Subject: Rabbit robot car for our school sets

Hello,

We rent class sets of robots to schools and need a new one: a small programmable car with a rabbit's face, on mecanum wheels so that it can also drive sideways and turn on the spot. Pupils will code it, steer it over Bluetooth, follow black tape and stop before obstacles. They stand over it, and must be able to read its coloured lights from there. We need 3,000 a year.

It must fit a tray space 150 mm wide, 130 mm long and 125 mm high, and weigh no more than 320 g. It should reach 0.3 m/s, climb our 10 degree ramps, and let mat seams 6 mm high pass under its body. One charge must last 2 hours. A USB-C lead programs it, and recharges it within 12 hours.

We already stock two parts that it must use. One is the 18650 cell, 18.4 x 65 mm, 3.7 V, 2.6 Ah. The other is the HC-SR04 ranger: board 45.5 x 20.4 mm, holes 41.5 x 17 mm apart, two 16 mm cans at 26.2 mm centres, four pins at 2.54 mm pitch.

Pupils are rough. They lean on the car and tug at its wheels with about 20 N, push the ear tips with 5 N, hold the wheels still while it runs, and put the cell in backwards. Now and then it falls off a 750 mm table. Classroom floors are dry but full of hair. We do our own repairs with small hand tools, so broken or clogged parts must come out singly.

We can pay 45 euros a car, without the cell. Your maker is a small electronics assembler with a moulding bench. Its moulds can have one moving side piece at most, and all assembly is by hand.

Regards,
Rental fleet manager

---

**What the classroom asks**

I plan on 280 g, which weighs 2.75 N. A leaning hand makes that 23 N, and on an uneven floor one wheel may carry it all. On a 10 degree ramp the slope takes 2.75 × 0.174 = 0.48 N. I allow 15% of the weight, 0.41 N, for rolling. Each wheel then needs about 0.22 N. A push of 5 N on an ear tip looks small, but it acts some 80 mm above whatever holds the head.

**One board as chassis**

The car needs a large circuit board anyway: four motor bridges, three converters, cell protection, a charger and the sockets. The alternative is a separate 3 mm acrylic plate under it. At 78 x 113 mm that plate weighs 31 g, which brings the car to 311 g before spacers and extra leads. It also costs money. So the 1.6 mm FR4 board is the frame. With 20 N at its middle and the wheels 110 mm apart, the moment is 20 × 110 / 4 = 550 N mm. Over 100 mm of board that is 13 MPa, with a sag of about 0.8 mm.

The cell holder hangs under the deck on the centre line. Laid across the rear of the top, it would cover at least two motor screws. The holder is 21 mm deep and the motors put the deck's underside 5 mm above the axles, so the clearance is wheel radius + 5 − 21. Seams of 6 mm and the sag call for a radius of at least 23 mm. I take 24 mm, which leaves 8 mm.

**Four motors abreast of the cell**

The right-angle gearmotor common in school kits is about 70 mm long. Two in line need 140 mm, and the tray allows 130. N20 gearmotors lie across the car instead: 24 mm of motor and gearbox, 2.4 mm of tags, then 1.25 mm to the holder's side. This puts the wheels at 110 mm track and the car at 135 mm wide.

At 100:1 the N20 turns at 145 rpm, which on a 24 mm radius is 0.36 m/s. The ramp needs 0.22 N × 24 mm = 5.3 mN m a wheel, against 15 rated. With a friction of 0.8 the rollers slip at about 9 mN m, so the car alone cannot stall a motor against a wall, but a held wheel can. The motor then draws 0.44 A, and a 0.2 A resettable fuse in its circuit ends that.

The wheel hangs on the gearbox's own bush. The floor can touch a roller as far as 7.1 mm outside the wheel's middle. With 23 N there, the shaft's flat sees 23 × 22.9 / 2.0 mm³ = 260 MPa, which a carbon steel shaft should bear. A moulded ABS bracket draws each motor up against the deck with two M2 screws. A lip in front of the gearbox's back plate stops the motor from sliding out along its axle.

**Nine rollers a wheel**

Fewer rollers mean fewer parts to fit by hand, but longer ones. Six would each be some 32 mm long, widen every wheel by 7 mm, and make the car 149 mm wide, which all but fills the tray. Nine need 21.8 mm and give a 25 mm wheel. Each roller is a PP core with TPE moulded over it, and runs on a 1.5 mm hard-drawn stainless pin. With 23 N in the middle of the 23.1 mm span the pin sees 23 × 23.1 / 4 / 0.33 = 400 MPa, well within spring wire.

Slanted pin holes would need slides in a mould. Instead the hub splits at its middle plane, and every pocket is open along the axle. Two equal ABS halves shut the pins in, from a plain two-plate mould. Each wheel needs one hand of half, so there are two moulds, with diagonal wheels alike.

A moulded coupler carries both halves on the motor shaft. One tapping screw through the wheel's centre clamps everything, so a repairer can open a wheel and clear out hair. The coupler's set screw needs the single side pin that the maker's moulds allow.

**A face made of the ranger**

The ranger's two cans make the eyes. A servo could turn the head, but the car already turns on the spot, and a servo adds about 9 g, cost and gears to strip. The head is fixed, and the ranger plugs straight into the deck.

Its four 0.64 mm pins cannot hold the head up. A 5 N push at the ear tips would put 5 × 71.5 / 0.175 mm³, about 2,000 MPa, into them. A folded bracket of 1.5 mm steel takes the push instead. Its weakest section, across the foot holes, sees 83 MPa.

Face and ears are milled from 3 mm polycarbonate. Acrylic could be laser-cut for less, but broken acrylic can cut a pupil. At 3,000 a year a 3,000 euro mould for either would add a euro to each car in its first year, and milling needs none. Whether a mould still comes cheaper than milling is to be worked out. The ears are separate, since they will break first.

**Lights, line and radio**

The processor, twelve colour LEDs, two buttons and the USB-C socket sit on an upright card behind the head. It plugs into a keyed card-edge socket, so a dead one is swapped without solder. The LEDs face forward and are read over the top of the head.

Reflective line sensors work up to about 15 mm from the floor, and the deck is at 29 mm. A narrow second board therefore hangs 10.5 mm lower on two plugged headers. This brings the sensor tips to 11 mm. A trimmer sets the threshold. The Bluetooth module plugs in ahead of the card.

**Supply and leads**

A reverse-polarity MOSFET keeps a cell put in backwards from reaching the converters. Separate converters feed the left motors, the right motors and the logic. USB charges at 0.3 A and feeds nothing else. A limiter on the card holds all its LEDs together to 0.1 A, whatever the pupils' code asks for. Only the motors have leads: a red and a black one each, up through a slot in the deck that passes the plug, then into a socket. No lead crosses a moving joint.

**Building and mending**

Boards are soldered and tested first, then the holder, motors and brackets go on. Wheels are built lying flat: coupler with its nut and set screw, inner half, nine pins, each pushed in and given its roller, then outer half, centre, screw. They slide onto the shafts so that the top rollers form an X from above. A 0.9 mm key reaches the set screw between deck and wheel. The head plugs in and is screwed from below, where a 5 mm gap between sensor board and holder later keeps the screws within reach. Sensor board, radio, card and cell follow by hand.

**Check against the brief**

- Size: met, 135 x 115 x 111 mm in a space of 150 x 130 x 125 mm.
- Mass: met, 280 g by estimate, against 320 g.
- Speed: met, 0.36 m/s at rated motor speed, against 0.3 m/s.
- Sideways and on the spot: met by the X of the top rollers.
- Ramp: met on torque; grip is to be tested.
- Seams: met, 8 mm clear, about 7 mm with a hand leaning on it.
- Two hours: met at the planned 4 W, since 9.6 Wh gives 2.4 h. Without the limiter the car could draw 1.5 A without a pause, which leaves 1.7 h, or have all LEDs constantly white, which takes the card alone to 5 W and leaves about an hour. A limit in the card's program would not help, since pupils' code replaces it. With the limiter, a car that never pauses needs 2 × 5.4 V × 0.26 A = 2.8 W for its motors. The LEDs' 0.1 A, 0.05 A allowed for the processor and 0.07 A for sensors and radio add 5 V × 0.22 A = 1.1 W. With converters at 90% the cell gives 3.9 / 0.9 = 4.3 W, or 1.2 A, for 2.2 h. The limit for two hours is 2.6 Ah / 2 h = 1.3 A, so about a tenth is left for an ageing cell. Once a cell holds less than 1.2 A × 2 h = 2.4 Ah, such a car misses the two hours. Its draw is to be measured, and how long cells stay in use is a question for the buyer. Whether the LEDs stay readable is to be tested, and so are their colours, which may shift when code asks for more than the limiter gives.
- Recharge: about 10 hours by estimate, to be tested. The car stays off meanwhile.
- USB-C, Bluetooth, stocked cell and ranger: met.
- Leaning: met for the board and the roller pins. The gearbox's shaft and short bush and the ABS coupler are to be tested with the whole load on one wheel.
- Ear push: met for the ear, 18 MPa at its neck, and for the bracket. What the ranger's pins still feel as the bracket flexes is to be tested.
- Wheel tug: to be tested. The set screw's nut bears on ABS, which creeps, so it needs retightening at service.
- Held wheels: to be tested. The coupler's flat sees about 32 MPa at stall, close to what ABS bears, until the fuse trips. A coupler of glass-filled nylon, which would also creep less under the nut, has to be worked out before release.
- Reversed cell: the MOSFET keeps it from the converters; to be tested with the USB lead plugged in as well. The charger joins the cell directly, so it needs its own protection against reversal before release.
- Fall from a table: to be tested. I expect bent ears, which may still crack at their screws, and perhaps a bent motor shaft. Whether the buyer can live with such repairs is still to be asked; if not, the ears need a softer plastic and the wheels a bumper. Broken acrylic can cut a pupil, so ears and face are polycarbonate, which is tougher.
- Hair: met for the wheels, which one screw opens. The gearboxes are open at their sides, and each needs a cover over its gears, which isn't in the model yet.
- Repair with hand tools: met for head, wheels, motors and plugged boards. Missed for what is soldered to the deck, such as the cell holder and the switch. These two must be screwed on and wired through plugs, the holder's sized for all motors starting. Room for the sockets, the way of the leads and a switch with screw holes have to be worked out; whether a deck with a broken socket may be swapped whole is a question for the buyer.
- Lights: met for pupils who look down from the front, provided the test shows that the LEDs can be read at the limiter's 0.1 A. Missed from behind, where only the card's back shows. From straight ahead the head hides them, and both buttons too. The card needs a second set of LEDs on its back, showing the same colours; room for them has to be worked out.
- Tape and obstacles: to be tested. The line sensors are 28.6 mm apart, so a narrow tape can lie unseen between two of them, and the code must remember the last side.
- USB lead: pulling it out may lift the card, which only spring contacts hold. The card needs a catch that a repairer can open.
- Price: not costed. Parts, moulds and hand assembly must be priced against the 45 euros before release. The board as chassis, the simple moulds and the fixed head serve it; the milled face and ears cost more than laser-cut ones.

**Soldered parts and hidden lights**

The model that follows has neither the plugs for cell holder and switch nor the LEDs on the card's back yet. Both changes hold up its release, and so do the gearbox covers, the card's catch, the charger's protection against reversal and the nylon coupler, which it lacks too. The current limit covers the front and rear LEDs together, and if they can't be read when so dimmed, the card needs LEDs that give more light for the same current.

design.py (build123d, millimetres) builds the pieces and their assembly, and ends with product, the parts list, where each made piece names the folder of its shop programs. Its other words: bodies: what moves as one, the first standing still; joins: how the copies of a body hold; joints: a tree, each at 0 in the pose drawn; couples: gears, screws, belts and cables; rolls: how it runs on the floor; cables: drawn only; order: each copy with the way it comes from, and how far; show: about six seconds of the product at work; along: threaded on before the wire is fixed; yearly: how many are made in a year; spec: the ratings, loads, sizes and flows of such a product; drives: what moves each axis; unit: two parts of one bought reducer or screw. Part 1 of 2:

FILE: design.py
"""Mecanum rabbit robot car. x is the robot's left, -y its front; the origin lies on the floor amid the wheels."""

import functools
import math

from build123d import *


# ---- Running gear
WHEEL_R = 24
WHEEL_HALF = 12.5  # half the wheel's width
TRACK = 110
WHEELBASE = 53
# name: (side along x, end along y, first roller ahead of the top in degrees)
WHEELS = {"front left": (1, -1, 10), "front right": (-1, -1, 27), "rear left": (1, 1, 12), "rear right": (-1, 1, 10)}

# ---- Rollers
ROLLERS = 9
ROLLER_SLANT = 45
ROLLER_R = 4.4
ROLLER_CIRCLE = WHEEL_R - ROLLER_R
TREAD_L = 21.8
TREAD_END_R = 3.05  # the barrel keeps the wheel's outline round
TREAD_EDGE = 0.4
CORE_L = 22.6
CORE_END_R = 2.1
CORE_MID_R = 2.6  # the swelling locks the tread
ROLLER_BORE = (1.7, 1.9)  # in the middle and at the ends, for draft
PIN_D = 1.5
PIN_L = 26.2
PIN_CHAMFER = 0.35
PIN_GRIP = 0.06  # a pocket is so much narrower than its pin: the pin stays where it is put, and the nine pins keep the halves together
POCKET_FLARE = 0.5  # leads the pin's free end in as the wheel is closed
PIN_END_PLAY = 0.3  # less than the roller's, so the pin stops the hub halves before they pinch it
ROLLER_END_PLAY = 0.5
FIT = 0.2  # the play of moulded pockets, pilots and keys

# ---- Hub halves: z along the axle from the wheel's middle plane
DRUM_R = 14
BORE_R = 11.6
WEB_R = 9.5  # the inner web that coupler and centre clamp
WEB_T = 1.5
KEYS = 3
KEY_W = 2.4
KEY_R = 10.6
MOUTH = (11.8, 10.4)  # radius and height at which the bore opens into its cone
CROWN = (13.3, 14.3)  # the flat ring at the hub's full width
FLANGE_BOW = (17, 10.9)  # a point of the domed flange
FLANGE_R = 18.7
FLANGE_UNDER = 8
LOBE_Z = 8.4  # the lobes' widest line
LOBE_FACE = (CORE_L + ROLLER_END_PLAY) / 2
CROWN_EDGE = 0.8
# A lobe's sections: degrees from the roller's middle, inner and outer radius, half thickness, and the share of the dome at which it blends in.
# The lobes stay 0.7 off the floor with the rollers' play taken up.
LOBE = [(15, 16.5, 21.3, 1.2, 0.55), (18, 14.8, 22.5, 2.6, 0.27), (22, 13.8, 23.0, 3.4, 0.12), (27, 13.6, 23.0, 3.5, 0.12),
        (32, 14.0, 22.4, 3.0, 0.2), (38, 14.6, 21.2, 2.2, 0.34), (45, 15.2, 20.1, 1.6, 0.5), (57, 16.0, 19.1, 0.9, 0.7)]
BLEND_SINK = 0.1  # a lobe's blend ends so far under the dome
CRADLE = [(-2, 4.85), (5, 4.55), (LOBE_FACE, 3.45)]  # room round a roller: along its axis, radius
LEAD_IN = 0.3
DRAFT = 1

# ---- Wheel centre and coupler
SPOKES = 5
SPOKE_W = 2.4
BRANCH_W = 0.9
FORK_R = 6.4
SPOKE_UNDER = 6
RIM_R = BORE_R - FIT / 2
RIM_WALL = 1.5
RIM_TOP = 10.3
NAVE_R = 4.2
NAVE_TOP = 9.2
WELL_R = 3
GATE_FLAT = 0.3  # keeps the gate's stub off the hub's bore
NAVE_UNDER = 3
BOSS_TOP = NAVE_UNDER - 0.3  # stays short of the nave, so the screw's whole force clamps the hub halves
WELL_FLOOR = NAVE_UNDER + 1.5
STEM_R = 2.9
STEM_END = -15.3
DISC_T = 1.5
D_BORE = 3.1  # slides on the N20 shaft; its flat carries the torque
SET_SCREW = (2, 4, 0.9)  # diameter, length, key; it bears on the shaft's flat
SET_AT = -13.3  # the key passes between deck and wheel
SET_BOSS = (5.5, 6.6)  # reach and width
SET_NUT_TOP = 3.9  # from the axis to the wall that the nut bears on
PILOT_HOLE = 1.8  # for the 2.2 tapping screw
WHEEL_SCREW = (2.2, 6.5, 4.2, 1.83)  # diameter, length, head diameter, head height

# ---- N20 gearmotor: z along the shaft from the gearbox's front
MOTOR_X = 38
MOTOR_W = 12
MOTOR_H = 10
GEARBOX_L = 9
PLATE_T = 0.8
MID_PLATE = -5.8
CAN_L = 15
CAP_L = 1.2
CAN_WALL = 0.5
CAP_LUG = (2.6, 1.3)  # width and length of the cap's two lugs, which the can is staked over
TAG_APART = 7.1
TAG_L = 2.4
SHAFT_D = 3  # N20 output shaft: 3 mm, 2.5 over the flat
SHAFT_FLAT = 2.5
SHAFT_L = 10
RATIO = 100
GEAR_PINS = [(2.9, -5), (2.9, -65)]  # radius and angle of the two lay shafts

# ---- Motor bracket
BRACKET_L = 11.7
BRACKET_WALL = 1.3
EAR_APART = 19
EAR_W = 7
EAR_T = 3
NUT_TRAP = 4.1  # across flats: takes the largest M2 nut, and stops the corners of the smallest
BRACKET_GAP = 0.25  # the screws spring the ears up to the deck, and so squeeze the motor
LIP = (6.4, 1, 1)  # width, thickness, height; it stands ahead of the gearbox's back plate and keeps the motor from sliding out
LIP_PLAY = 0.1
BRACKET_X = MOTOR_X - GEARBOX_L - 4  # the line of its screws

# ---- Screws: diameter, length, head diameter, head height; nuts: thread, across flats, height
# The machine screws have a nylon locking patch, since thread lock crazes ABS and polycarbonate
M2_SCREW = (2, 8, 4, 1.6)
EAR_SCREW = (2, 12, 4, 1.6)
FOOT_SCREW = (2, 6, 4, 1.6)
M16_SCREW = (1.6, 10, 3.2, 1.3)
M2_NUT = (2, 4, 1.6)
M16_NUT = (1.6, 3.2, 1.3)
M2_HOLE = 2.2
SUNK_SCREW = (2, 5, 4.48, 1.24)

# ---- Boards
BOARD_T = 1.6
DECK_Z = WHEEL_R + MOTOR_H / 2
DECK_TOP = DECK_Z + BOARD_T
DECK_HALF = 39
DECK_REAR = 49
NOSE_Y = -64.3
WING_X = 52
WING_Y = (-54, -52)
LEAD_HOLE = (22, 43.2)
LEAD_SLOT = (8.2, 5.6)  # passes a motor's XH plug
PITCH = 2.54  # standard pin headers and sockets
POST = 0.64
POST_HOLE = 1
SOCKET_GRIP = 0.04
SOCKET_H = 8.5
BAR_H = 2
TAIL = 3.2
STACK_X = 36.6
STACK_Y = -50
STACK_WAYS = 6
LOWER_TOP = DECK_Z - SOCKET_H - BAR_H
LOWER_Z = LOWER_TOP - BOARD_T
LOWER_SIZE = (76.2, 16.6)
LOWER_Y = -49.5
SENSOR_APART = 28.6
SENSOR_Y = -48.8
SENSOR_LEADS = (2.54, 5.5)  # TCRT5000
SENSOR_CLIP = 1.9
SENSOR_PEG = (-2.45, 4.65)  # seen from the lenses' side; it lets the sensor in one way only
TRIMMER_AT = (-26.6, -50.1)
TRIMMER_PINS = [(-PITCH, 0), (0, PITCH), (PITCH, 0)]  # 3362P
PLUG_X = 35.1
PLUG_AHEAD = 8.8  # of its motor's axle
PLUG_PITCH = 2.5  # JST XH
PLUG_TOP = 9.8
RADIO_AT = (26.5, -4.4)
SWITCH_AT = (-10, 44.5)
SWITCH_PITCH = 4.7
SWITCH_TRAVEL = 4

# ---- Cell holder, for one 18650
HOLDER = (20.7, 77.4, 21)
HOLDER_Y = 2.5
HOLDER_SIDE = 14.6
HOLDER_FLOOR = 2.2
HOLDER_BAY = 18.9
HOLDER_SEAT = 1.4  # the screws' heads lie well above the cell
HOLDER_END = 2.6
HOLDER_PINS = 72.9
HOLDER_SCREWS = 55.6
CELL_D = 18.4  # IEC 18650
CELL_L = 65
CELL_DROP = HOLDER_FLOOR + CELL_D / 2  # the cell's axis below the deck

# ---- Controller: its own x and y from the middle of the fingered edge
CARD = (50, 43)
CARD_Y = 10.3
CARD_CORNER = 3
CARD_BEVEL = (1.1, 20)  # depth and angle
FINGERS = 18  # a side, at 2.54 pitch
SLOT_L = (FINGERS + 1) * PITCH  # the slot of a standard 2 x 18 card-edge socket
TONGUE = (48, 8.8)
KEY_WAY = 5  # the socket has a key in place of this pair of contacts, so the card goes in one way only
KEY_X = (KEY_WAY - (FINGERS + 1) / 2) * PITCH
KEY_T = 1.5
KEY_NOTCH = 2
BOARD_LOCKS = (53, 4)  # the legs of two staples, soldered through the deck, take what a hand or a USB lead does to the card
LOCK_HOLE = 1.3
SLOT_BODY = (56, 7.4, 9.5)
SLOT_FLOOR = 1.7
LED_PITCH = (11.2, 5.6)
LED_LOW = 15.9
LEDS = [(col * LED_PITCH[0], LED_LOW + row * LED_PITCH[1]) for col in (1, 0, -1) for row in range(4)]
BUTTONS = [(-20.5, 26.6), (20.5, 26.6)]
USB_Y = 40.6

# ---- Head: the face's own x and y from the middle of its lower edge
FACE = (47.5, 39.5)
FACE_CORNER = 10
FACE_Y = -54
SHEET_T = 3  # face and ears are milled from polycarbonate sheet
CUTTER_R = 1  # their tightest inside corner
TAB = (5, 1.5)  # two tabs stand in the deck and hold the face's lower edge; the head bracket holds its top
TAB_APART = 18
EYE_APART = 26.2
EYE_UP = 18.7
EYE_HOLE = 16.6
CRYSTAL_UP = 7.2  # above the eyes
CRYSTAL_SLOT = (11.6, 5)
HEADER_DOWN = 8.3  # below the eyes
HEADER_WINDOW = (12.2, 3.6)
RANGER = (45.5, 20.4, 1.2)  # HC-SR04
RANGER_HOLES = (41.5, 17)
CAN = (16, 12.4, 12.6)  # a transducer: diameter, length, opening
RANGER_PINS_OFF = 4  # a standard right-angle header: from the board's back to the row of pins
RANGER_SOCKET_Y = FACE_Y + SHEET_T + RANGER[2] + RANGER_PINS_OFF
EAR_SCREWS = (13, 36.5)  # apart, height
EAR_OUTER = [(12.1, 38.4), (18.4, 47.7), (22.2, 62.5)]  # an arc from the root up each side; tangent arcs go on to the tip
EAR_INNER = [(4.5, 39), (6.6, 53.5), (10, 69.6)]
EAR_TIP = (17.3, 82.3)
EAR_TIP_R = 2.4
EAR_BRIDGE = (29.6, 39)  # joins the ears behind the face, and is wide and deep round their screws

# ---- Head bracket: x and y as the face's, z backward from its front. It stands behind the ears' nuts, astride the ranger's socket.
STAY_T = 1.5
STAY_BEND_R = 1.5
STAY_Y = FACE_Y + 2 * SHEET_T + M2_NUT[2]
STAY_TOP = 20  # its width at the ears' screws
STAY_KNEE = 8  # its legs taper from here up
STAY_GAP = 12.4
STAY_ARCH = 31
STAY_CORNER = 2
STAY_HOLE = 2.6  # wide, so that the socket alone places the head
FOOT = (9, 11.3)
FOOT_HOLE_AT = 7.7

WIRE_D = 1.4
UP = (Align.CENTER, Align.CENTER, Align.MIN)
DOWN = (Align.CENTER, Align.CENTER, Align.MAX)


def lean(height):
    """What the draft takes off over a height."""
    return height * math.tan(math.radians(DRAFT))


def row(ways, pitch=PITCH):
    return [(k - (ways - 1) / 2) * pitch for k in range(ways)]


def roller_plane(hand=1):
    """The first roller's middle, with z along its axis."""
    slant = math.radians(ROLLER_SLANT)
    return Plane((ROLLER_CIRCLE, 0, 0), x_dir=(1, 0, 0), z_dir=(0, hand * math.sin(slant), math.cos(slant)))


BRACKET_HOLES = [(side * BRACKET_X, end * WHEELBASE / 2 + y) for side, end, _ in WHEELS.values() for y in row(2, EAR_APART)]
LEAD_HOLES = [(side * LEAD_HOLE[0], end * LEAD_HOLE[1]) for side, end, _ in WHEELS.values()]
PLUGS = [(side * PLUG_X, end * WHEELBASE / 2 - PLUG_AHEAD) for side, end, _ in WHEELS.values()]
HOLDER_HOLES = [(0, HOLDER_Y + y) for y in row(2, HOLDER_SCREWS)]
STACK_PINS = [(x, STACK_Y + y) for x in (-STACK_X, STACK_X) for y in row(STACK_WAYS)]
CONTACT_X = [x for way, x in enumerate(row(FINGERS), 1) if way != KEY_WAY]
FOOT_HOLES = [(x, STAY_Y + FOOT_HOLE_AT) for x in row(2, STAY_GAP + FOOT[0])]
SENSORS = [(x, SENSOR_Y) for x in row(3, SENSOR_APART)]


# ================================================================ Wheels

def make_roller_core():
    waist, mouth = (bore / 2 for bore in ROLLER_BORE)
    with BuildPart() as core:
        with BuildSketch(Plane.XZ):
            with BuildLine():
                Polyline((CORE_MID_R, 0), (CORE_END_R, TREAD_L / 2), (CORE_END_R, CORE_L / 2), (mouth + LEAD_IN, CORE_L / 2), (mouth, CORE_L / 2 - LEAD_IN), (waist, 0))
                mirror(about=Plane.XZ)
            make_face()
        revolve(axis=Axis.Z)
    return core.part


def tread_barrel():
    with BuildPart() as barrel:
        with BuildSketch(Plane.XZ) as section:
            with BuildLine():
                ThreePointArc((TREAD_END_R, -TREAD_L / 2), (ROLLER_R, 0), (TREAD_END_R, TREAD_L / 2))
                Polyline((TREAD_END_R, TREAD_L / 2), (0, TREAD_L / 2), (0, -TREAD_L / 2), (TREAD_END_R, -TREAD_L / 2))
            make_face()
            fillet(section.vertices().group_by(Axis.X)[-1], TREAD_EDGE)
        revolve(axis=Axis.Z)
    return barrel.part


def make_roller_tread():
    with BuildPart() as tread:
        add(tread_barrel())
        with BuildSketch(Plane.XZ):
            Polygon((0, -TREAD_L / 2), (CORE_END_R, -TREAD_L / 2), (CORE_MID_R, 0), (CORE_END_R, TREAD_L / 2), (0, TREAD_L / 2), align=None)
        revolve(axis=Axis.Z, mode=Mode.SUBTRACT)
    return tread.part


def make_roller_pin():
    with BuildPart() as pin:
        Cylinder(PIN_D / 2, PIN_L)
        chamfer(pin.edges().filter_by(GeomType.CIRCLE), PIN_CHAMFER)
    return pin.part


@functools.cache
def hub_body():
    """Drum, domed flange and lobes of a right-hand half, before the rollers' room is cut."""
    dome = Edge.make_three_point_arc((CROWN[1], WHEEL_HALF), FLANGE_BOW, (FLANGE_R, LOBE_Z))
    with BuildPart() as lobe:
        for angle, inner, outer, half, share in LOBE:
            with BuildSketch(Plane.XZ.rotated((0, 0, angle))):
                with BuildLine():
                    bulb = EllipticalCenterArc(((inner + outer) / 2, LOBE_Z), (outer - inner) / 2, half, start_angle=180, arc_size=230)
                    root = dome @ share + (dome % share).rotate(Axis.Z, -90) * BLEND_SINK
                    Spline(bulb @ 1, root, tangents=(bulb % 1, -(dome % share).rotate(Axis.Z, 8)))
                    Line(root, bulb @ 0)
                make_face()
        loft()
    with BuildPart() as body:
        with BuildSketch(Plane.XZ) as section:
            with BuildLine():
                Polyline((FLANGE_R, LOBE_Z), (FLANGE_R - 0.2, FLANGE_UNDER), (DRUM_R + lean(FLANGE_UNDER), FLANGE_UNDER), (DRUM_R, 0), (WEB_R, 0),
                         (WEB_R, WEB_T - LEAD_IN), (WEB_R + LEAD_IN, WEB_T), (BORE_R, WEB_T), MOUTH, (CROWN[0], WHEEL_HALF), (CROWN[1], WHEEL_HALF))
                add(dome)
            make_face()
            fillet(section.vertices().group_by(Axis.Y)[-1], CROWN_EDGE)
        revolve(axis=Axis.Z)
        with PolarLocations(0, ROLLERS):
            add(lobe.part)
        with PolarLocations(KEY_R - 0.9, KEYS):  # keyways for the coupler
            Box(1.8 + 2 * FIT, KEY_W + FIT, 2 * WEB_T + 1, mode=Mode.SUBTRACT)
    return body.part


@functools.cache
def hub_cradle():
    """One roller's room and its pin's pocket. Both open toward the middle plane, so the two halves shut the pin in."""
    tip, half = (PIN_L + PIN_END_PLAY) / 2, (PIN_D - PIN_GRIP) / 2
    run, end_wall = tip - LOBE_FACE + 0.5, (tip + (PIN_D - PIN_CHAMFER) / 2) * math.sin(math.radians(ROLLER_SLANT))
    with BuildPart() as pocket:
        with BuildSketch(roller_plane().offset(tip)):  # a round seat, flanks that grip, and a flared mouth
            with BuildLine():
                seat = CenterArc((0, -PIN_GRIP / 2), half, 180, 180)
                Polyline(seat @ 1, (half, 2 * run), (-half - POCKET_FLARE, 2 * run), (-half - POCKET_FLARE, 2 * half), (-half, LEAD_IN), seat @ 0)
            make_face()
        extrude(amount=-run, dir=roller_plane().z_dir)
        with BuildSketch():  # the end wall runs along the axle
            with Locations((ROLLER_CIRCLE + half + FIT / 2, end_wall)):
                RectangleRounded(2 * PIN_D, 2 * run, half + FIT, align=(Align.MAX, Align.MAX))
        extrude(amount=WHEEL_HALF, mode=Mode.INTERSECT)
    with BuildPart() as cradle:
        for along, radius in CRADLE:
            with BuildSketch(roller_plane().offset(along)):
                with Locations((0, 3)):
                    SlotCenterToCenter(6, 2 * radius, rotation=90)
        loft()
        add(pocket.part)
    return cradle.part


@functools.cache
def make_hub_half_right():
    with BuildPart() as half:
        add(hub_body())
        with PolarLocations(0, ROLLERS):
            add(hub_cradle(), mode=Mode.SUBTRACT)
    return half.part


def make_hub_half_left():
    with BuildPart() as half:
        add(make_hub_half_right())
        mirror(about=Plane.XZ, mode=Mode.REPLACE)
    return half.part


def make_wheel_centre():
    inside = RIM_R - RIM_WALL
    depth = RIM_TOP - SPOKE_UNDER
    with BuildPart() as centre:
        with BuildSketch(Plane.XY.offset(SPOKE_UNDER)):  # five Y spokes
            with PolarLocations(0, SPOKES):
                with Locations(((NAVE_R - 0.8 + FORK_R) / 2, 0)):
                    Rectangle(FORK_R - NAVE_R + 0.8, SPOKE_W)
                for side in (1, -1):
                    root = Vector(FORK_R - 0.5, side * (SPOKE_W - BRANCH_W - 0.4) / 2)
                    end = Vector(inside + 0.4, 0).rotate(Axis.Z, side * 90 / SPOKES)
                    with Locations((root + end) / 2):
                        Rectangle((end - root).length, BRANCH_W + 0.15, rotation=math.degrees(math.atan2((end - root).Y, (end - root).X)))
        extrude(amount=depth, taper=DRAFT)
        with BuildSketch(Plane.XZ):  # rim and nave
            Polygon((inside + lean(SPOKE_UNDER), WEB_T), (RIM_R - LEAD_IN, WEB_T), (RIM_R, WEB_T + LEAD_IN), (RIM_R - lean(RIM_TOP - WEB_T), RIM_TOP),
                    (inside + lean(depth), RIM_TOP), (inside, SPOKE_UNDER), align=None)
            Polygon((0, NAVE_UNDER), (NAVE_R - lean(SPOKE_UNDER - NAVE_UNDER), NAVE_UNDER), (NAVE_R, SPOKE_UNDER), (NAVE_R - lean(depth), RIM_TOP), (0, RIM_TOP), align=None)
        revolve(axis=Axis.Z)
        with BuildSketch(Plane.XZ):  # dished face, screw well and screw hole
            Polygon((0, 0), (1.2, 0), (1.2, WELL_FLOOR), (WELL_R - lean(NAVE_TOP - WELL_FLOOR), WELL_FLOOR), (WELL_R, NAVE_TOP),
                    (inside + 0.3, RIM_TOP), (inside + 0.3, RIM_TOP + 1), (0, RIM_TOP + 1), align=None)
        revolve(axis=Axis.Z, mode=Mode.SUBTRACT)
        with BuildSketch(Plane.XY.offset(NAVE_TOP - 0.4)):  # a flute in each spoke
            with PolarLocations((NAVE_R + FORK_R) / 2 - 0.4, SPOKES):
                SlotOverall(2, 0.7)
        extrude(amount=2, mode=Mode.SUBTRACT)
        split(bisect_by=Plane((RIM_R - GATE_FLAT, 0, WEB_T), z_dir=Vector(-1, 0, 0).rotate(Axis.Y, -DRAFT)))
    return centre.part


def make_wheel_coupler():
    under = -WEB_T - DISC_T
    bore_floor = MOTOR_X + SHAFT_L - TRACK / 2
    pilot, pilot_top = WEB_R - FIT / 2, WEB_T - LEAD_IN
    trap = M2_NUT[2] + FIT / 2
    with BuildPart() as coupler:
        with BuildSketch(Plane.XZ) as section:  # stem, disc, pilot ring and screw boss
            Polygon((0, STEM_END), (STEM_R - lean(under - STEM_END), STEM_END), (STEM_R, under), (BORE_R - 0.3, under), (BORE_R - 0.3, -WEB_T),
                    (pilot, -WEB_T), (pilot, pilot_top - LEAD_IN), (pilot - LEAD_IN, pilot_top), (pilot - 1.2, pilot_top), (pilot - 1.3, -WEB_T),
                    (STEM_R - 0.3, -WEB_T), (STEM_R - 0.4, BOSS_TOP), (0, BOSS_TOP), align=None)
            fillet([section.vertices().sort_by_distance((*corner, 0))[0] for corner in ((STEM_R, under), (STEM_R - 0.3, -WEB_T), (pilot - 1.3, -WEB_T))], 0.5)
        revolve(axis=Axis.Z)
        with Locations((0, 0, -WEB_T)), PolarLocations(KEY_R - 0.9, KEYS):  # keys that drive both hub halves
            Box(1.8, KEY_W, WEB_T + pilot_top, align=UP)
        with BuildSketch(Plane.XY.offset(under)):  # ribs between stem and disc
            with PolarLocations(STEM_R + 2.4, 2 * KEYS):
                Rectangle(6, 1)
        extrude(amount=-3, taper=DRAFT)
        with BuildSketch(Plane.XY.offset(under)):  # boss for the set screw
            with Locations((SET_BOSS[0] + lean(under - STEM_END), 0)):
                RectangleRounded(SET_BOSS[0] + 1, SET_BOSS[1] + 2 * lean(under - STEM_END), 1.2, align=(Align.MAX, Align.CENTER))
        extrude(amount=STEM_END - under, taper=DRAFT)
        with BuildSketch(Plane.XY.offset(STEM_END)):  # D bore for the N20 shaft
            Circle(D_BORE / 2)
            with Locations((SHAFT_FLAT - SHAFT_D + D_BORE / 2, 0)):
                Rectangle(D_BORE, D_BORE, align=(Align.MIN, Align.CENTER), mode=Mode.SUBTRACT)
        extrude(amount=bore_floor - STEM_END, mode=Mode.SUBTRACT)
        with BuildSketch(Plane.YZ.offset(SET_NUT_TOP)):  # the nut's trap opens toward the motor
            with Locations((0, SET_AT)):
                RegularPolygon(NUT_TRAP / 2, 6, major_radius=False, rotation=30)
                Rectangle(NUT_TRAP, NUT_TRAP, align=(Align.CENTER, Align.MAX))
        extrude(amount=-trap, mode=Mode.SUBTRACT)
        with BuildSketch(Plane.XY.offset(SET_AT)):  # it goes on narrower, to core the boss out
            with Locations((SET_NUT_TOP - trap / 2, 0)):
                Rectangle(trap, M2_HOLE)
        extrude(amount=under - SET_AT, taper=DRAFT, mode=Mode.SUBTRACT)
        with BuildSketch(Plane.YZ):  # the screw's way: a notch from the bore to the trap, a hole through the outer wall
            with Locations((0, SET_AT - M2_HOLE)):
                SlotCenterToCenter(2 * M2_HOLE, M2_HOLE, rotation=90)
        extrude(amount=SET_NUT_TOP - FIT, mode=Mode.SUBTRACT)
        with Locations(Plane.YZ.offset(SET_BOSS[0] + 1)), Locations((0, SET_AT)):
            Hole(M2_HOLE / 2, SET_BOSS[0] + 1 - SET_NUT_TOP + FIT)
        with BuildSketch(Plane.XZ):  # lead-in for the shaft; the wheel screw's pilot hole has draft
            Polygon((0, STEM_END), (D_BORE / 2 + LEAD_IN, STEM_END), (0, STEM_END + D_BORE / 2 + LEAD_IN), align=None)
            Polygon((0, bore_floor), (PILOT_HOLE / 2 - 0.1, bore_floor), (PILOT_HOLE / 2, BOSS_TOP - LEAD_IN), (PILOT_HOLE / 2 + LEAD_IN, BOSS_TOP), (0, BOSS_TOP), align=None)
        revolve(axis=Axis.Z, mode=Mode.SUBTRACT)
        split(bisect_by=Plane.YZ.offset(0.3 + GATE_FLAT - BORE_R))
    return coupler.part


# ================================================================ Motor bracket

def make_motor_bracket():
    """x across the motor, y along it toward the wheel, z up; the origin lies on the motor's axis between the screws."""
    top = MOTOR_H / 2 - BRACKET_GAP
    bottom = -MOTOR_H / 2 - BRACKET_WALL
    front = MOTOR_X - GEARBOX_L - BRACKET_X
    inner = (MOTOR_W + FIT) / 2
    with BuildPart() as bracket:
        with BuildSketch(Plane.XY.offset(top)):
            with Locations((0, front - BRACKET_L / 2)):
                Rectangle(2 * (inner + BRACKET_WALL), BRACKET_L)
        extrude(amount=bottom - top, taper=DRAFT / 2)
        fillet(bracket.edges().filter_by(Axis.Y).group_by(Axis.Z)[0], 3)
        with BuildSketch(Plane.XY.offset(top)):
            SlotCenterToCenter(EAR_APART, EAR_W)
        extrude(amount=-EAR_T, taper=DRAFT)
        with BuildSketch(Plane.XZ):  # cradle for the can of an N20
            with BuildLine():
                flat = math.sqrt(inner ** 2 - (MOTOR_H / 2) ** 2)
                RadiusArc((-inner, 0), (-flat, -MOTOR_H / 2), -inner)
                Line((-flat, -MOTOR_H / 2), (flat, -MOTOR_H / 2))
                RadiusArc((flat, -MOTOR_H / 2), (inner, 0), -inner)
                Polyline((inner, 0), (inner + lean(top), top), (-inner - lean(top), top), (-inner, 0))
            make_face()
        extrude(amount=BRACKET_L, both=True, mode=Mode.SUBTRACT)
        with BuildSketch(Plane.YZ):  # the floor runs on under the gearbox's back plate, and ends in the lip
            floor, catch = -MOTOR_H / 2, front + PLATE_T + LIP_PLAY
            Polygon((0, bottom), (catch + LIP[1], bottom), (catch + LIP[1], floor + LIP[2]), (catch + LEAD_IN, floor + LIP[2]),
                    (catch, floor + LIP[2] - LEAD_IN), (catch, floor), (0, floor), align=None)
        extrude(amount=LIP[0] / 2, both=True)
        with BuildSketch(Plane.XY.offset(top - EAR_T)):  # traps for the nuts
            with GridLocations(EAR_APART, 0, 2, 1):
                RegularPolygon(NUT_TRAP / 2, 6, major_radius=False, rotation=30)
        extrude(amount=M2_NUT[2], mode=Mode.SUBTRACT)
        with Locations((0, 0, top)), GridLocations(EAR_APART, 0, 2, 1):
            Hole(M2_HOLE / 2 + 0.1, EAR_T)
    return bracket.part


# ================================================================ Head

def face_sketch():
    with BuildSketch() as face:
        RectangleRounded(*FACE, FACE_CORNER, align=(Align.CENTER, Align.MIN))
        with GridLocations(TAB_APART, 0, 2, 1):
            Rectangle(*TAB, align=(Align.CENTER, Align.MAX))
        with Locations(*[(x + side * (TAB[0] / 2 + 0.8 * CUTTER_R), 0) for x in row(2, TAB_APART) for side in (1, -1)]):
            Circle(CUTTER_R, mode=Mode.SUBTRACT)  # clears the tabs' roots, so the face sits flat on the deck
        with Locations((0, EYE_UP)):
            with GridLocations(EYE_APART, 0, 2, 1):
                Circle(EYE_HOLE / 2, mode=Mode.SUBTRACT)
            with GridLocations(*RANGER_HOLES, 2, 2):
                Circle(M2_HOLE / 2, mode=Mode.SUBTRACT)
            with Locations((0, CRYSTAL_UP)):
                SlotOverall(*CRYSTAL_SLOT, mode=Mode.SUBTRACT)
            with Locations((0, -HEADER_DOWN)):
                RectangleRounded(*HEADER_WINDOW, CUTTER_R, mode=Mode.SUBTRACT)
        with Locations((0, EAR_SCREWS[1])), GridLocations(EAR_SCREWS[0], 0, 2, 1):
            Circle(M2_HOLE / 2 + 0.1, mode=Mode.SUBTRACT)
    return face.sketch


def make_face_plate():
    with BuildPart() as plate:
        extrude(face_sketch(), amount=SHEET_T)
    return plate.part


def make_ears():
    low, high = EAR_BRIDGE
    with BuildPart() as ears:
        with BuildSketch() as outline:
            with BuildLine():
                Polyline((0, high), (0, low), (EAR_OUTER[0][0], low), EAR_OUTER[0])
                for side in (EAR_OUTER, EAR_INNER):
                    flank = ThreePointArc(*side)
                    TangentArc(side[-1], EAR_TIP, tangent=flank % 1)
                Line(EAR_INNER[0], (0, high))
            make_face()
            fillet(outline.vertices().sort_by(Axis.Y)[-1], EAR_TIP_R)
            fillet(outline.vertices().sort_by_distance((EAR_OUTER[0][0], low, 0))[0], 2)
            fillet(outline.vertices().sort_by_distance((*EAR_OUTER[0], 0))[0], 2)
            fillet(outline.vertices().sort_by_distance((*EAR_INNER[0], 0))[0], 1)
            with Locations((EAR_SCREWS[0] / 2, EAR_SCREWS[1])):
                Circle(M2_HOLE / 2 + 0.1, mode=Mode.SUBTRACT)
            mirror(about=Plane.YZ)
        extrude(amount=SHEET_T, dir=(0, 0, 1))
    return ears.part


def head_bracket_sketch(low=0.0):
    """Seen from behind, with its legs down to low."""
    half = STAY_GAP / 2 + FOOT[0]
    with BuildSketch() as outline:
        Polygon((-half, low), (half, low), (half, STAY_KNEE), (STAY_TOP / 2, FACE[1]), (-STAY_TOP / 2, FACE[1]), (-half, STAY_KNEE), align=None)
        fillet(outline.vertices().group_by(Axis.Y)[-1], STAY_CORNER)
        with Locations((0, STAY_ARCH)):
            RectangleRounded(STAY_GAP, 2 * STAY_ARCH, 2 * STAY_CORNER, align=(Align.CENTER, Align.MAX), mode=Mode.SUBTRACT)
        with Locations((0, EAR_SCREWS[1])), GridLocations(EAR_SCREWS[0], 0, 2, 1):
            Circle(M2_HOLE / 2 + 0.1, mode=Mode.SUBTRACT)
    return outline.sketch


def make_head_bracket():
    with BuildPart() as stay:
        with BuildSketch(Plane.YZ) as section:
            Polygon((0, 0), (FACE[1], 0), (FACE[1], STAY_T), (STAY_T, STAY_T), (STAY_T, FOOT[1]), (0, FOOT[1]), align=None)
            fillet(section.vertices().sort_by_distance((STAY_T, STAY_T, 0))[0], STAY_BEND_R)
            fillet(section.vertices().sort_by_distance((0, 0, 0))[0], STAY_BEND_R + STAY_T)
        extrude(amount=FACE[0] / 2, both=True)
        extrude(head_bracket_sketch(), amount=FOOT[1], dir=(0, 0, 1), mode=Mode.INTERSECT)
        fillet(stay.edges().filter_by(Axis.Y).group_by(Axis.Z)[-1], STAY_CORNER)
        with Locations(Plane.XZ), Locations(*[(x, FOOT_HOLE_AT) for x, _ in FOOT_HOLES]):
            Hole(STAY_HOLE / 2, STAY_T)
    return stay.part


# ================================================================ Bare boards

def deck_outline():
    with BuildSketch() as outline:
        with BuildLine():
            ThreePointArc((-WING_X, WING_Y[0]), (0, NOSE_Y), (WING_X, WING_Y[0]))
            Polyline((WING_X, WING_Y[0]), (WING_X, WING_Y[1]), (DECK_HALF, WING_Y[1]), (DECK_HALF, DECK_REAR), (-DECK_HALF, DECK_REAR),
                     (-DECK_HALF, WING_Y[1]), (-WING_X, WING_Y[1]), (-WING_X, WING_Y[0]))
        make_face()
        fillet(outline.vertices().group_by(Axis.Y)[-1], 4)
        fillet([v for v in outline.vertices() if abs(abs(v.X) - DECK_HALF) < 0.01 and v.Y < 0], 2)
        fillet([v for v in outline.vertices() if abs(abs(v.X) - WING_X) < 0.01], 0.5)
        with Locations(*LEAD_HOLES):
            RectangleRounded(*LEAD_SLOT, 1, mode=Mode.SUBTRACT)
        with Locations((0, FACE_Y + SHEET_T / 2)), GridLocations(TAB_APART, 0, 2, 1):
            RectangleRounded(TAB[0] + 0.6, SHEET_T + 0.4, 0.5, mode=Mode.SUBTRACT)
    return outline.sketch


def make_upper_deck():
    with BuildPart() as deck:
        extrude(deck_outline(), amount=BOARD_T)
        with Locations(*BRACKET_HOLES, *HOLDER_HOLES, *FOOT_HOLES):
            Hole(M2_HOLE / 2)
        with Locations((0, CARD_Y)), GridLocations(*BOARD_LOCKS, 2, 2):
            Hole(LOCK_HOLE / 2)
        with Locations(*STACK_PINS, *[(x, RANGER_SOCKET_Y) for x in row(4)], *[(RADIO_AT[0], RADIO_AT[1] + y) for y in row(4)],
                       *[(x, y + d) for x, y in PLUGS for d in row(2, PLUG_PITCH)], *[(TRIMMER_AT[0] + x, TRIMMER_AT[1] + y) for x, y in TRIMMER_PINS]):
            Hole(POST_HOLE / 2)
        with Locations(*[(0, HOLDER_Y + y) for y in row(2, HOLDER_PINS)], *[(SWITCH_AT[0] + x, SWITCH_AT[1]) for x in row(3, SWITCH_PITCH)]):
            Hole(0.8)
    return deck.part


def lower_outline():
    with BuildSketch() as outline:
        with Locations((0, LOWER_Y)):
            RectangleRounded(*LOWER_SIZE, 0.5)
    return outline.sketch


def make_lower_deck():
    with BuildPart() as deck:
        extrude(lower_outline(), amount=BOARD_T)
        with Locations(*STACK_PINS):
            Hole(POST_HOLE / 2)
        with Locations(*SENSORS):
            with GridLocations(*SENSOR_LEADS, 2, 2):
                Hole(POST_HOLE / 2)
            with GridLocations(2 * SENSOR_CLIP, 0, 2, 1):
                Hole(1.25)
            with Locations((-SENSOR_PEG[0], SENSOR_PEG[1])):
                Hole(POST_HOLE / 2)
    return deck.part


def card_outline():
    with BuildSketch() as outline:
        with Locations((0, TONGUE[1])):
            Rectangle(CARD[0], CARD[1] - TONGUE[1], align=(Align.CENTER, Align.MIN))
        Rectangle(*TONGUE, align=(Align.CENTER, Align.MIN))
        fillet(outline.vertices().group_by(Axis.Y)[-1], CARD_CORNER)
        fillet(outline.vertices().group_by(Axis.Y)[1].sort_by(Axis.X)[1:-1], 0.6)
        chamfer(outline.vertices().group_by(Axis.Y)[0], 1)
        with Locations((KEY_X, 0)):
            SlotOverall(2 * TONGUE[1], KEY_NOTCH, rotation=90, mode=Mode.SUBTRACT)
    return outline.sketch


def make_controller():
    depth, angle = CARD_BEVEL
    bevel = depth * math.tan(math.radians(angle))
    with BuildPart() as card:
        extrude(card_outline(), amount=BOARD_T)
        with BuildSketch(Plane.YZ):
            Polygon((0, 0), (depth, 0), (0, bevel), align=None)
            Polygon((0, BOARD_T), (0, BOARD_T - bevel), (depth, BOARD_T), align=None)
        extrude(amount=CARD[0] / 2, both=True, mode=Mode.SUBTRACT)
    return card.part


# ================================================================ Bought: gearmotor

def motor_section(inset=0.0):
    with BuildSketch() as section:
        Circle(MOTOR_W / 2 - inset)
        Rectangle(MOTOR_W, MOTOR_H - 2 * inset, mode=Mode.INTERSECT)
    return section.sketch


def gear_section(radius, teeth):
    """A gear of the bought gearbox by its tip radius; the flanks are straight."""
    with BuildSketch() as section:
        Polygon(*[Vector(radius - 0.25 * (k % 2), 0).rotate(Axis.Z, 180 * k / teeth) for k in range(2 * teeth)], align=None)
    return section.sketch


def lay_shafts():
    return [Vector(radius, 0).rotate(Axis.Z, angle) for radius, angle in GEAR_PINS]


def make_gearbox_frame():
    with BuildPart() as frame:
        for z in (-GEARBOX_L, MID_PLATE, -PLATE_T):
            with BuildSketch(Plane.XY.offset(z)):
                RectangleRounded(MOTOR_W, MOTOR_H, 0.8)
                if z == MID_PLATE:  # cut away round the second gear's pinion
                    with Locations(lay_shafts()[1]):
                        Circle(1.1, mode=Mode.SUBTRACT)
            extrude(amount=PLATE_T)
        with Locations(*[(s * (MOTOR_W / 2 - 1.3), s * (MOTOR_H / 2 - 1.3), -GEARBOX_L) for s in (1, -1)]):
            Cylinder(1, GEARBOX_L, align=UP)  # posts
        Cylinder(2, 0.7, align=UP)  # the output bush
        with Locations((0, 0, -PLATE_T)):
            Cylinder(SHAFT_D / 2 + 0.02, 2, align=UP, mode=Mode.SUBTRACT)
        with Locations((0, 0, MID_PLATE)):
            Cylinder(0.42, PLATE_T, align=UP, mode=Mode.SUBTRACT)
        with Locations((0, 0, -GEARBOX_L)):
            Cylinder(2, PLATE_T, align=UP, mode=Mode.SUBTRACT)
        with Locations(*lay_shafts()):
            Cylinder(0.35, 2 * GEARBOX_L, mode=Mode.SUBTRACT)
    return frame.part


def make_gearbox_gears():
    first, second = lay_shafts()
    wheels = [(first, -8.0, 0.8, 2.1, 24), (first, -7.2, 1.2, 0.8, 10), (second, -6.9, 0.8, 2.2, 24), (second, -6.1, 2.7, 0.85, 10),
              (first, -4.7, 1.2, 2.2, 24), (first, -3.5, 2.5, 0.75, 10)]
    with BuildPart() as gears:
        with Locations(first, second):
            Cylinder(0.35, GEARBOX_L, align=DOWN)
        for at, z, width, radius, teeth in wheels:
            extrude(Pos(at.X, at.Y, z) * gear_section(radius, teeth), amount=width)
    return gears.part


def make_gearbox_shaft():
    """The output shaft with its gear; the flat faces +x."""
    with BuildPart() as shaft:
        with Locations((0, 0, -PLATE_T - 0.1)):
            Cylinder(SHAFT_D / 2, SHAFT_L + PLATE_T + 0.1, align=UP)
        chamfer(shaft.edges().sort_by(Axis.Z)[-1], LEAD_IN)
        extrude(Pos(0, 0, -3) * gear_section(2.1, 24), amount=3 - PLATE_T - 0.1)
        with Locations((0, 0, MID_PLATE - 1)):
            Cylinder(0.4, 4, align=UP)
        with Locations((0, 0, MID_PLATE + PLATE_T + 0.1)):
            Cylinder(0.6, 2, align=UP)
        with Locations((SHAFT_FLAT - SHAFT_D / 2, 0, 1.2)):
            Box(SHAFT_D, SHAFT_D, SHAFT_L, align=(Align.MIN, Align.CENTER, Align.MIN), mode=Mode.SUBTRACT)
    return shaft.part


def make_motor_can():
    """The drawn can with its front bush and its two magnets."""
    length = CAN_L - CAP_L
    with BuildPart() as can:
        extrude(Pos(0, 0, -GEARBOX_L) * motor_section(), amount=-length)
        extrude(Pos(0, 0, -GEARBOX_L - CAN_WALL) * motor_section(CAN_WALL), amount=-length, mode=Mode.SUBTRACT)
        with BuildSketch(Plane.XY.offset(-GEARBOX_L - 1.5)):
            Circle(MOTOR_W / 2 - CAN_WALL + 0.1)
            Circle(4.1, mode=Mode.SUBTRACT)
            Rectangle(MOTOR_W, 6, mode=Mode.INTERSECT)
        extrude(amount=-9)
        with Locations((0, 0, -GEARBOX_L)):
            Cylinder(2, 0.5, align=UP)
            Cylinder(0.52, 3, mode=Mode.SUBTRACT)
        with Locations((0, 0, -GEARBOX_L - length)):  # notches for the cap's lugs
            Box(MOTOR_W + 1, *CAP_LUG, align=UP, mode=Mode.SUBTRACT)
    return can.part


def make_motor_cap():
    end = -GEARBOX_L - CAN_L
    with BuildPart() as cap:
        extrude(Pos(0, 0, end) * motor_section(), amount=CAP_L)
        with BuildSketch(Plane.XY.offset(end + CAP_L)):
            Circle(MOTOR_W / 2)
            Circle(MOTOR_W / 2 - 2 * CAN_WALL, mode=Mode.SUBTRACT)
            Rectangle(MOTOR_W + 1, CAP_LUG[0], mode=Mode.INTERSECT)
        extrude(amount=CAP_LUG[1])
        with Locations((0, 0, end)):
            Cylinder(2, 1.1, align=DOWN)
            Cylinder(0.52, 4, mode=Mode.SUBTRACT)
    return cap.part


def make_motor_tag():
    with BuildPart() as tag:
        Box(0.3, 1.5, TAG_L, align=DOWN)
    return tag.part


def make_motor_rotor():
    """Three-pole armature, commutator and pinion on the 1 mm shaft."""
    end = -GEARBOX_L - CAN_L
    with BuildPart() as rotor:
        with BuildSketch(Plane.XY.offset(-GEARBOX_L - 2.5)):
            Circle(3.85)
            with PolarLocations(3.2, 3):
                Rectangle(3, 0.9, mode=Mode.SUBTRACT)
        extrude(amount=-7.5)
        with Locations((0, 0, end + CAP_L + 0.1)):
            Cylinder(1, CAN_L - CAP_L - CAN_WALL - 0.2, align=UP)
        with Locations((0, 0, end - 1)):
            Cylinder(0.5, CAN_L + 2.8, align=UP)
        extrude(Pos(0, 0, -GEARBOX_L + 0.7) * gear_section(0.76, 10), amount=1.2)
    return rotor.part


# ================================================================ Bought: ranger (x and y as the face's, z forward from the board's front)

def make_ranger_board():
    with BuildPart() as board:
        Box(*RANGER, align=DOWN)
        with GridLocations(*RANGER_HOLES, 2, 2):
            Hole(0.95)
        with Locations(*[(x, -HEADER_DOWN) for x in row(4)]):
            Box(POST, POST, 4, mode=Mode.SUBTRACT)
    return board.part


def make_ranger_can():
    diameter, length, opening = CAN
    with BuildPart() as can:
        with BuildSketch(Plane.XZ) as section:
            Polygon((0, 0), (diameter / 2, 0), (diameter / 2, length), (opening / 2, length), (opening / 2, length - 0.5), (diameter / 2 - 0.5, length - 0.5),
                    (diameter / 2 - 0.5, 4), (1, 4), (1, 5.5), (4, 7.5), (3.8, 7.8), (0.8, 6), (0, 6.6), align=None)  # the cone radiates the sound
            fillet(section.vertices().sort_by_distance((diameter / 2, length, 0))[0], 0.45)
        revolve(axis=Axis.Z)
    return can.part


def make_ranger_mesh():
    diameter, length, opening = CAN
    with BuildPart() as mesh:
        with BuildSketch(Plane.XY.offset(length - 0.5)):
            Circle(diameter / 2 - 0.5)
            with Locations(*[(x, y) for x in row(15, 0.85) for y in row(15, 0.85) if math.hypot(x, y) < opening / 2]):
                Rectangle(0.6, 0.6, mode=Mode.SUBTRACT)
        extrude(amount=-0.25)
    return mesh.part


def make_ranger_crystal():
    with BuildPart() as crystal:  # HC-49S
        with BuildSketch():
            SlotOverall(10.2, 3.8)
        extrude(amount=3.8)
        fillet(crystal.edges().group_by(Axis.Z)[-1], 0.4)
        with BuildSketch():
            SlotOverall(11, 4.4)
        extrude(amount=0.6)
    return crystal.part


def make_ranger_chips():
    """The header's bar and three chips on the back."""
    with BuildPart() as chips:
        with Locations((0, -HEADER_DOWN, -RANGER[2])):
            Box(4 * PITCH, PITCH, PITCH, align=DOWN)
            with GridLocations(PITCH, 0, 4, 1):
                Box(POST, POST, 6, mode=Mode.SUBTRACT)
        with Locations((0, 0, -RANGER[2])), GridLocations(14, 0, 3, 1):
            Box(4, 8.7, 1.6, align=DOWN)
    return chips.part


def make_ranger_pins():
    back = RANGER[2] + RANGER_PINS_OFF
    with BuildPart() as pins:
        with Locations((0, -HEADER_DOWN, 0)), GridLocations(PITCH, 0, 4, 1):
            Cone(0.95, 0.45, 0.8, align=UP)  # solder
            with Locations((0, 0, 1.5)):
                Box(POST, POST, back + 1.5 + POST / 2, align=DOWN)
            with Locations((0, 0, -back)):
                Box(POST, 7.5, POST, align=(Align.CENTER, Align.MAX, Align.CENTER))
    return pins.part


# ================================================================ Bought: parts on the boards (z = 0 on the board)

def socket_strip(ways):
    with BuildPart() as strip:
        Box(2.5, ways * PITCH, SOCKET_H, align=UP)
        with Locations((0, 0, SOCKET_H)), GridLocations(0, PITCH, 1, ways):
            Box(POST - SOCKET_GRIP, POST - SOCKET_GRIP, SOCKET_H, align=DOWN, mode=Mode.SUBTRACT)
        with BuildSketch(Plane.XY.offset(SOCKET_H)):
            with GridLocations(0, PITCH, 1, ways):
                Rectangle(1.5, 1.5)
        extrude(amount=-0.5, taper=45, mode=Mode.SUBTRACT)
    return strip.part


def tails(places, side=POST, inside=0):
    with BuildPart() as legs:
        with Locations((0, 0, inside)), Locations(*places):
            Box(side, side, TAIL + inside, align=DOWN)
    return legs.part


def header_bar(ways, height):
    with BuildPart() as bar:
        with BuildSketch():
            Rectangle(PITCH, ways * PITCH)
            with GridLocations(PITCH, PITCH, 2, ways - 1):
                Rectangle(0.5, 0.5, rotation=45, mode=Mode.SUBTRACT)
            with GridLocations(0, PITCH, 1, ways):
                Rectangle(POST, POST, mode=Mode.SUBTRACT)
        extrude(amount=height)
    return bar.part


def header_posts(ways, height):
    with BuildPart() as posts:
        with Locations((0, 0, -TAIL)), GridLocations(0, PITCH, 1, ways):
            Box(POST, POST, TAIL + height + 6, align=UP)
    return posts.part


def make_deck_socket():
    return socket_strip(STACK_WAYS)


def make_deck_socket_tails():
    return tails([(0, y) for y in row(STACK_WAYS)], inside=2)


def make_module_socket():
    return socket_strip(4)


def make_module_socket_tails():
    return tails([(0, y) for y in row(4)], inside=2)


def make_deck_header():
    return header_bar(STACK_WAYS, BAR_H)


def make_deck_header_post():
    return header_posts(1, BAR_H)


def make_motor_socket():
    with BuildPart() as socket:  # JST B2B-XH-A
        Box(5.75, 7.4, 7, align=UP)
        with Locations((0, 0, 2)):
            Box(4.1, 5.8, 5, align=UP, mode=Mode.SUBTRACT)
        with Locations((2.5, 0, 3)), GridLocations(0, 3.4, 1, 2):  # keyways
            Box(1, 1, 4, align=UP, mode=Mode.SUBTRACT)
    return socket.part


def make_motor_socket_tails():
    return tails([(0, y) for y in row(2, PLUG_PITCH)])


def make_motor_plug():
    with BuildPart() as plug:  # JST XHP-2
        with Locations((0, 0, 2)):
            Box(4.1 + SOCKET_GRIP, 5.8 + SOCKET_GRIP, PLUG_TOP - 2, align=UP)
        with Locations((0, 0, PLUG_TOP)):
            Box(4.7, 7.3, 0.9, align=DOWN)
        with Locations((2.3, 0, 3.4)), GridLocations(0, 3.4, 1, 2):  # keys
            Box(0.7, 0.8, PLUG_TOP - 3.9, align=UP)
        with Locations((0, 0, PLUG_TOP)), GridLocations(0, PLUG_PITCH, 1, 2):
            Box(2.4, 1.9, 3, align=DOWN, mode=Mode.SUBTRACT)
    return plug.part


def make_trimmer():
    with BuildPart() as trimmer:  # 3362P
        Box(7, 6.8, 4.9, align=UP)
        Box(5.6, 6.8, 0.4, align=UP, mode=Mode.SUBTRACT)
        with Locations(*TRIMMER_PINS):
            Cylinder(0.6, 0.4, align=UP)
        with Locations((0, 0, 4.9)):
            Cylinder(1.8, 0.3, align=DOWN, mode=Mode.SUBTRACT)
            for turn in (45, 135):
                Box(2.9, 0.6, 1.2, rotation=(0, 0, turn), align=DOWN, mode=Mode.SUBTRACT)
    return trimmer.part


def make_trimmer_tail():
    return tails([(0, 0)], 0.5)


def make_line_sensor():
    with BuildPart() as sensor:  # TCRT5000: housing, wall between the lenses, dark receiver and two clips
        with BuildSketch(Plane.XZ):
            Polygon((-2.9, 0), (2.9, 0), (2.9, 2.9), (1.9, 4), (-1.9, 4), (-2.9, 2.9), align=None)
        extrude(amount=5.1, both=True)
        with BuildSketch() as plan:
            Rectangle(5.8, 10.2)
            chamfer(plan.vertices().group_by(Axis.Y)[0], 1.65)  # the emitter's end
        extrude(amount=4, mode=Mode.INTERSECT)
        with BuildSketch(Plane.XZ.offset(-0.4)):
            Polygon((-1.8, 4), (1.8, 4), (1.2, 5.9), (-1.2, 5.9), align=None)
        extrude(amount=0.8)
        with Locations((0, SENSOR_LEADS[1] / 2, 4)):
            Sphere(1.5)
        with Locations(SENSOR_PEG):
            Cylinder(0.35, 1, align=DOWN)
        for side in (1, -1):
            with BuildSketch(Plane.XZ):
                Polygon(*[(side * x, z) for x, z in ((1.4, 0), (1.4, -3.6), (2.1, -3.6), (2.9, -2.3), (2.3, -1.9), (2.3, 0))][::side], align=None)
            extrude(amount=0.6, both=True)
    return sensor.part


def make_line_sensor_lens():
    with BuildPart() as lens:
        with Locations((0, -SENSOR_LEADS[1] / 2, 4)):
            Sphere(1.5, arc_size1=0, align=UP)
    return lens.part


def make_line_sensor_tails():
    return tails([(x, y) for x in row(2, SENSOR_LEADS[0]) for y in row(2, SENSOR_LEADS[1])], 0.5)


def make_card_socket():
    with BuildPart() as socket:
        Box(*SLOT_BODY, align=UP)
        with Locations((0, 0, SLOT_FLOOR)):
            Box(SLOT_L, BOARD_T - SOCKET_GRIP, SLOT_BODY[2], align=UP, mode=Mode.SUBTRACT)
        with BuildSketch(Plane.XY.offset(SLOT_BODY[2])):
            Rectangle(SLOT_L + 1.4, BOARD_T + 1.6)
        extrude(amount=-0.9, taper=45, mode=Mode.SUBTRACT)
        with Locations((KEY_X, 0)):  # the key comes up to the mouth: a card turned round touches no contact
            Box(KEY_T, SLOT_BODY[1] / 2, SLOT_BODY[2], align=UP)
        with Locations(*[(x, 0) for x in CONTACT_X]):
            with GridLocations(0, 5, 1, 2):  # each contact is stitched into its slot
                Box(0.7 - SOCKET_GRIP, 0.6 - SOCKET_GRIP, 4, align=UP, mode=Mode.SUBTRACT)
            with GridLocations(0, 6.6, 1, 2):
                Box(0.7, 2.2, 0.3, align=UP, mode=Mode.SUBTRACT)
        with GridLocations(BOARD_LOCKS[0], 0, 2, 1):
            add(make_card_socket_lock(), mode=Mode.SUBTRACT)
    return socket.part

def make_card_socket_tails():
    with BuildPart() as legs:
        with Locations(*[(x, 0) for x in CONTACT_X]):
            with GridLocations(0, 6.6, 1, 2):
                Box(0.7, 2.2, 0.3, align=UP)
            with GridLocations(0, 5, 1, 2):
                Box(0.7, 0.6, 4, align=UP)
    return legs.part


def make_card_socket_lock():
    """A staple that is moulded into each end of the socket."""
    with BuildPart() as staple:
        with Locations((0, 0, -TAIL)):
            Box(0.5, BOARD_LOCKS[1] + 1, TAIL + 5, align=UP)
            Box(0.5, BOARD_LOCKS[1] - 1, TAIL + 3, align=UP, mode=Mode.SUBTRACT)
    return staple.part


def make_radio_board():
    """A Bluetooth serial module, chips up; the origin lies under its header, on the socket's top."""
    with BuildPart() as board:
        with Locations((1.7, 0, PITCH)):
            Box(37.4, 15.2, 1.2, align=(Align.MAX, Align.CENTER, Align.MIN))
        with Locations((-21, 0, PITCH + 1.2)):
            Box(27, 13, 0.8, align=UP)
        with Locations((0, 0, PITCH)), GridLocations(0, PITCH, 1, 4):
            Box(POST, POST, 4, mode=Mode.SUBTRACT)
    return board.part


def make_radio_sleeve():
    with BuildPart() as sleeve:
        with BuildSketch(Plane.YZ.offset(-2.2)):
            with Locations((0, PITCH + 1.2)):
                RectangleRounded(15.9, 3.1, 0.7)
                Rectangle(15.2, 2.4, mode=Mode.SUBTRACT)
        extrude(amount=-33.5)
    return sleeve.part


def make_radio_header():
    return header_bar(4, PITCH)


def make_radio_posts():
    return header_posts(4, PITCH)


def make_main_switch():
    with BuildPart() as body:
        Box(12.7, 6.9, 8, align=UP)
        with Locations((0, 0, 8)):
            Box(4.2 + SWITCH_TRAVEL, 3.2, 1, align=DOWN, mode=Mode.SUBTRACT)
        with GridLocations(SWITCH_PITCH, 0, 3, 1):
            Box(1.2, 0.4, TAIL, align=DOWN)
    return body.part


def make_main_switch_lever():
    with BuildPart() as lever:
        with Locations((-SWITCH_TRAVEL / 2, 0, 7.05)):
            Box(4, 3, 4.95, align=UP)
    return lever.part


# ================================================================ Bought: cell and holder (z = 0 on the deck, z away from it)

def make_cell_holder():
    width, length, height = HOLDER
    with BuildPart() as holder:
        Box(width, length, height, align=UP)
        with BuildSketch(Plane.YZ) as cut:  # low sides between high ends
            with Locations((0, HOLDER_SIDE)):
                Rectangle(length - 2 * HOLDER_END, height, align=(Align.CENTER, Align.MIN))
            fillet(cut.vertices().group_by(Axis.Y)[0], 2.5)
        extrude(amount=width, both=True, mode=Mode.SUBTRACT)
        with Locations((0, 0, HOLDER_FLOOR)):
            Box(HOLDER_BAY, length - 2 * HOLDER_END, height, align=UP, mode=Mode.SUBTRACT)
        for side in (1, -1):  # lips that the cell snaps behind
            with BuildSketch(Plane.XZ):
                wall = HOLDER_BAY / 2
                Polygon(*[(side * x, HOLDER_SIDE + z) for x, z in ((wall, -2.6), (wall, 0), (wall - 0.6, -0.6))][::side], align=None)
            extrude(amount=10, both=True)
        with GridLocations(13, length, 2, 2):  # sunk panels beside the contact's rib
            Box(5, 0.8, height, align=UP, mode=Mode.SUBTRACT)
        with GridLocations(0, length, 1, 2):  # the contact shows in a slot
            Box(2.4, 2 * HOLDER_END, 8.6, align=UP, mode=Mode.SUBTRACT)
            with Locations((0, 0, 16.3)):  # and in the window of its barb
                Box(1.8, 2 * HOLDER_END, 1, mode=Mode.SUBTRACT)
        with Locations((0, 0, HOLDER_SEAT)), GridLocations(0, HOLDER_SCREWS, 1, 2):
            Cylinder(SUNK_SCREW[2] / 2, HOLDER_FLOOR, align=UP, mode=Mode.SUBTRACT)
            CounterSinkHole(M2_HOLE / 2, SUNK_SCREW[2] / 2, counter_sink_angle=90)
    return holder.part


def make_cell_contact():
    """The leaf at the +y end, drawn 0.3 into the cell's end."""
    foot, wall, nose, strip = HOLDER_PINS / 2, HOLDER[1] / 2 - HOLDER_END, CELL_L / 2 - 0.3, 0.3
    with BuildPart() as contact:
        with BuildSketch(Plane.YZ):
            Polygon((foot + strip / 2, 0), (foot + strip / 2, 7), (wall - strip, 7), (wall - strip, 6.7), (foot - strip / 2, 6.7), (foot - strip / 2, 0), align=None)
        extrude(amount=1.2, both=True)
        with BuildSketch(Plane.YZ):
            Polygon((wall, 6.7), (wall, 18.5), (wall - 0.7, 18.5), (nose, CELL_DROP + 1.5), (nose, CELL_DROP - 1.5), (nose + 1.5, CELL_DROP - 4), (nose + 1.5 + strip, CELL_DROP - 4),
                    (nose + strip, CELL_DROP - 1.4), (nose + strip, CELL_DROP + 1.4), (wall - 0.5, 18.2), (wall - strip, 18.2), (wall - strip, 6.7), align=None)
        extrude(amount=3, both=True)
        with Locations((0, foot, 0)):
            Box(1.2, strip, TAIL, align=DOWN)
    return contact.part


def make_cell():
    with BuildPart() as cell:
        Cylinder(CELL_D / 2, CELL_L - 1.2, align=UP)
        chamfer(cell.edges().filter_by(GeomType.CIRCLE), 0.4)
        Cylinder(3.3, CELL_L, align=UP)
    return cell.part


# ================================================================ Bought: screws and nuts

def pan_screw(diameter, length, head, height):
    with BuildPart() as screw:
        Cylinder(head / 2, height, align=UP)
        fillet(screw.edges().sort_by(Axis.Z)[-1], 0.55 * height)
        Cylinder(diameter / 2, length, align=DOWN)
        chamfer(screw.edges().sort_by(Axis.Z)[0], 0.12 * diameter)
        for turn in (0, 90):  # cross recess
            with BuildSketch(Plane.XZ.rotated((0, 0, turn))):
                Polygon((-0.28 * head, height), (-0.08 * head, 0.3 * height), (0.08 * head, 0.3 * height), (0.28 * head, height), align=None)
            extrude(amount=0.06 * head, both=True, mode=Mode.SUBTRACT)
    return screw.part


def nut(diameter, flats, height):
    with BuildPart() as hexagon:
        with BuildSketch():
            RegularPolygon(flats / 2, 6, major_radius=False)
            Circle(diameter / 2, mode=Mode.SUBTRACT)
        extrude(amount=height)
    return hexagon.part


def make_set_screw():
    diameter, length, key = SET_SCREW
    with BuildPart() as screw:
        Cylinder(diameter / 2, length, align=DOWN)
        chamfer(screw.edges().sort_by(Axis.Z)[0], 0.12 * diameter)
        with BuildSketch():
            RegularPolygon(key / 2, 6, major_radius=False)
        extrude(amount=-1.5, mode=Mode.SUBTRACT)
    return screw.part


def make_holder_screw():
    diameter, length, head, height = SUNK_SCREW
    with BuildPart() as screw:
        Cone(diameter / 2, head / 2, height, align=DOWN)
        Cylinder(diameter / 2, length, align=DOWN)
        with BuildSketch():
            RegularPolygon(0.65, 6, major_radius=False)
        extrude(amount=-0.8, mode=Mode.SUBTRACT)
    return screw.part


# ================================================================ Places

def hand(name):
    """+1 where the rollers wind right-handed: the top rollers form an X from above."""
    side, end, _ = WHEELS[name]
    return -side * end


def wheel_place(name):
    side, end, turn = WHEELS[name]
    return Plane((side * TRACK / 2, end * WHEELBASE / 2, WHEEL_R), x_dir=(0, 0, 1), z_dir=(side, 0, 0)).location * Rot(0, 0, side * turn)


def roller_place(name, k):
    return wheel_place(name) * Rot(0, 0, 360 * k / ROLLERS) * roller_plane(hand(name)).location


def motor_place(name):
    side, end, _ = WHEELS[name]
    return Plane((side * MOTOR_X, end * WHEELBASE / 2, WHEEL_R), x_dir=(0, side, 0), z_dir=(side, 0, 0)).location
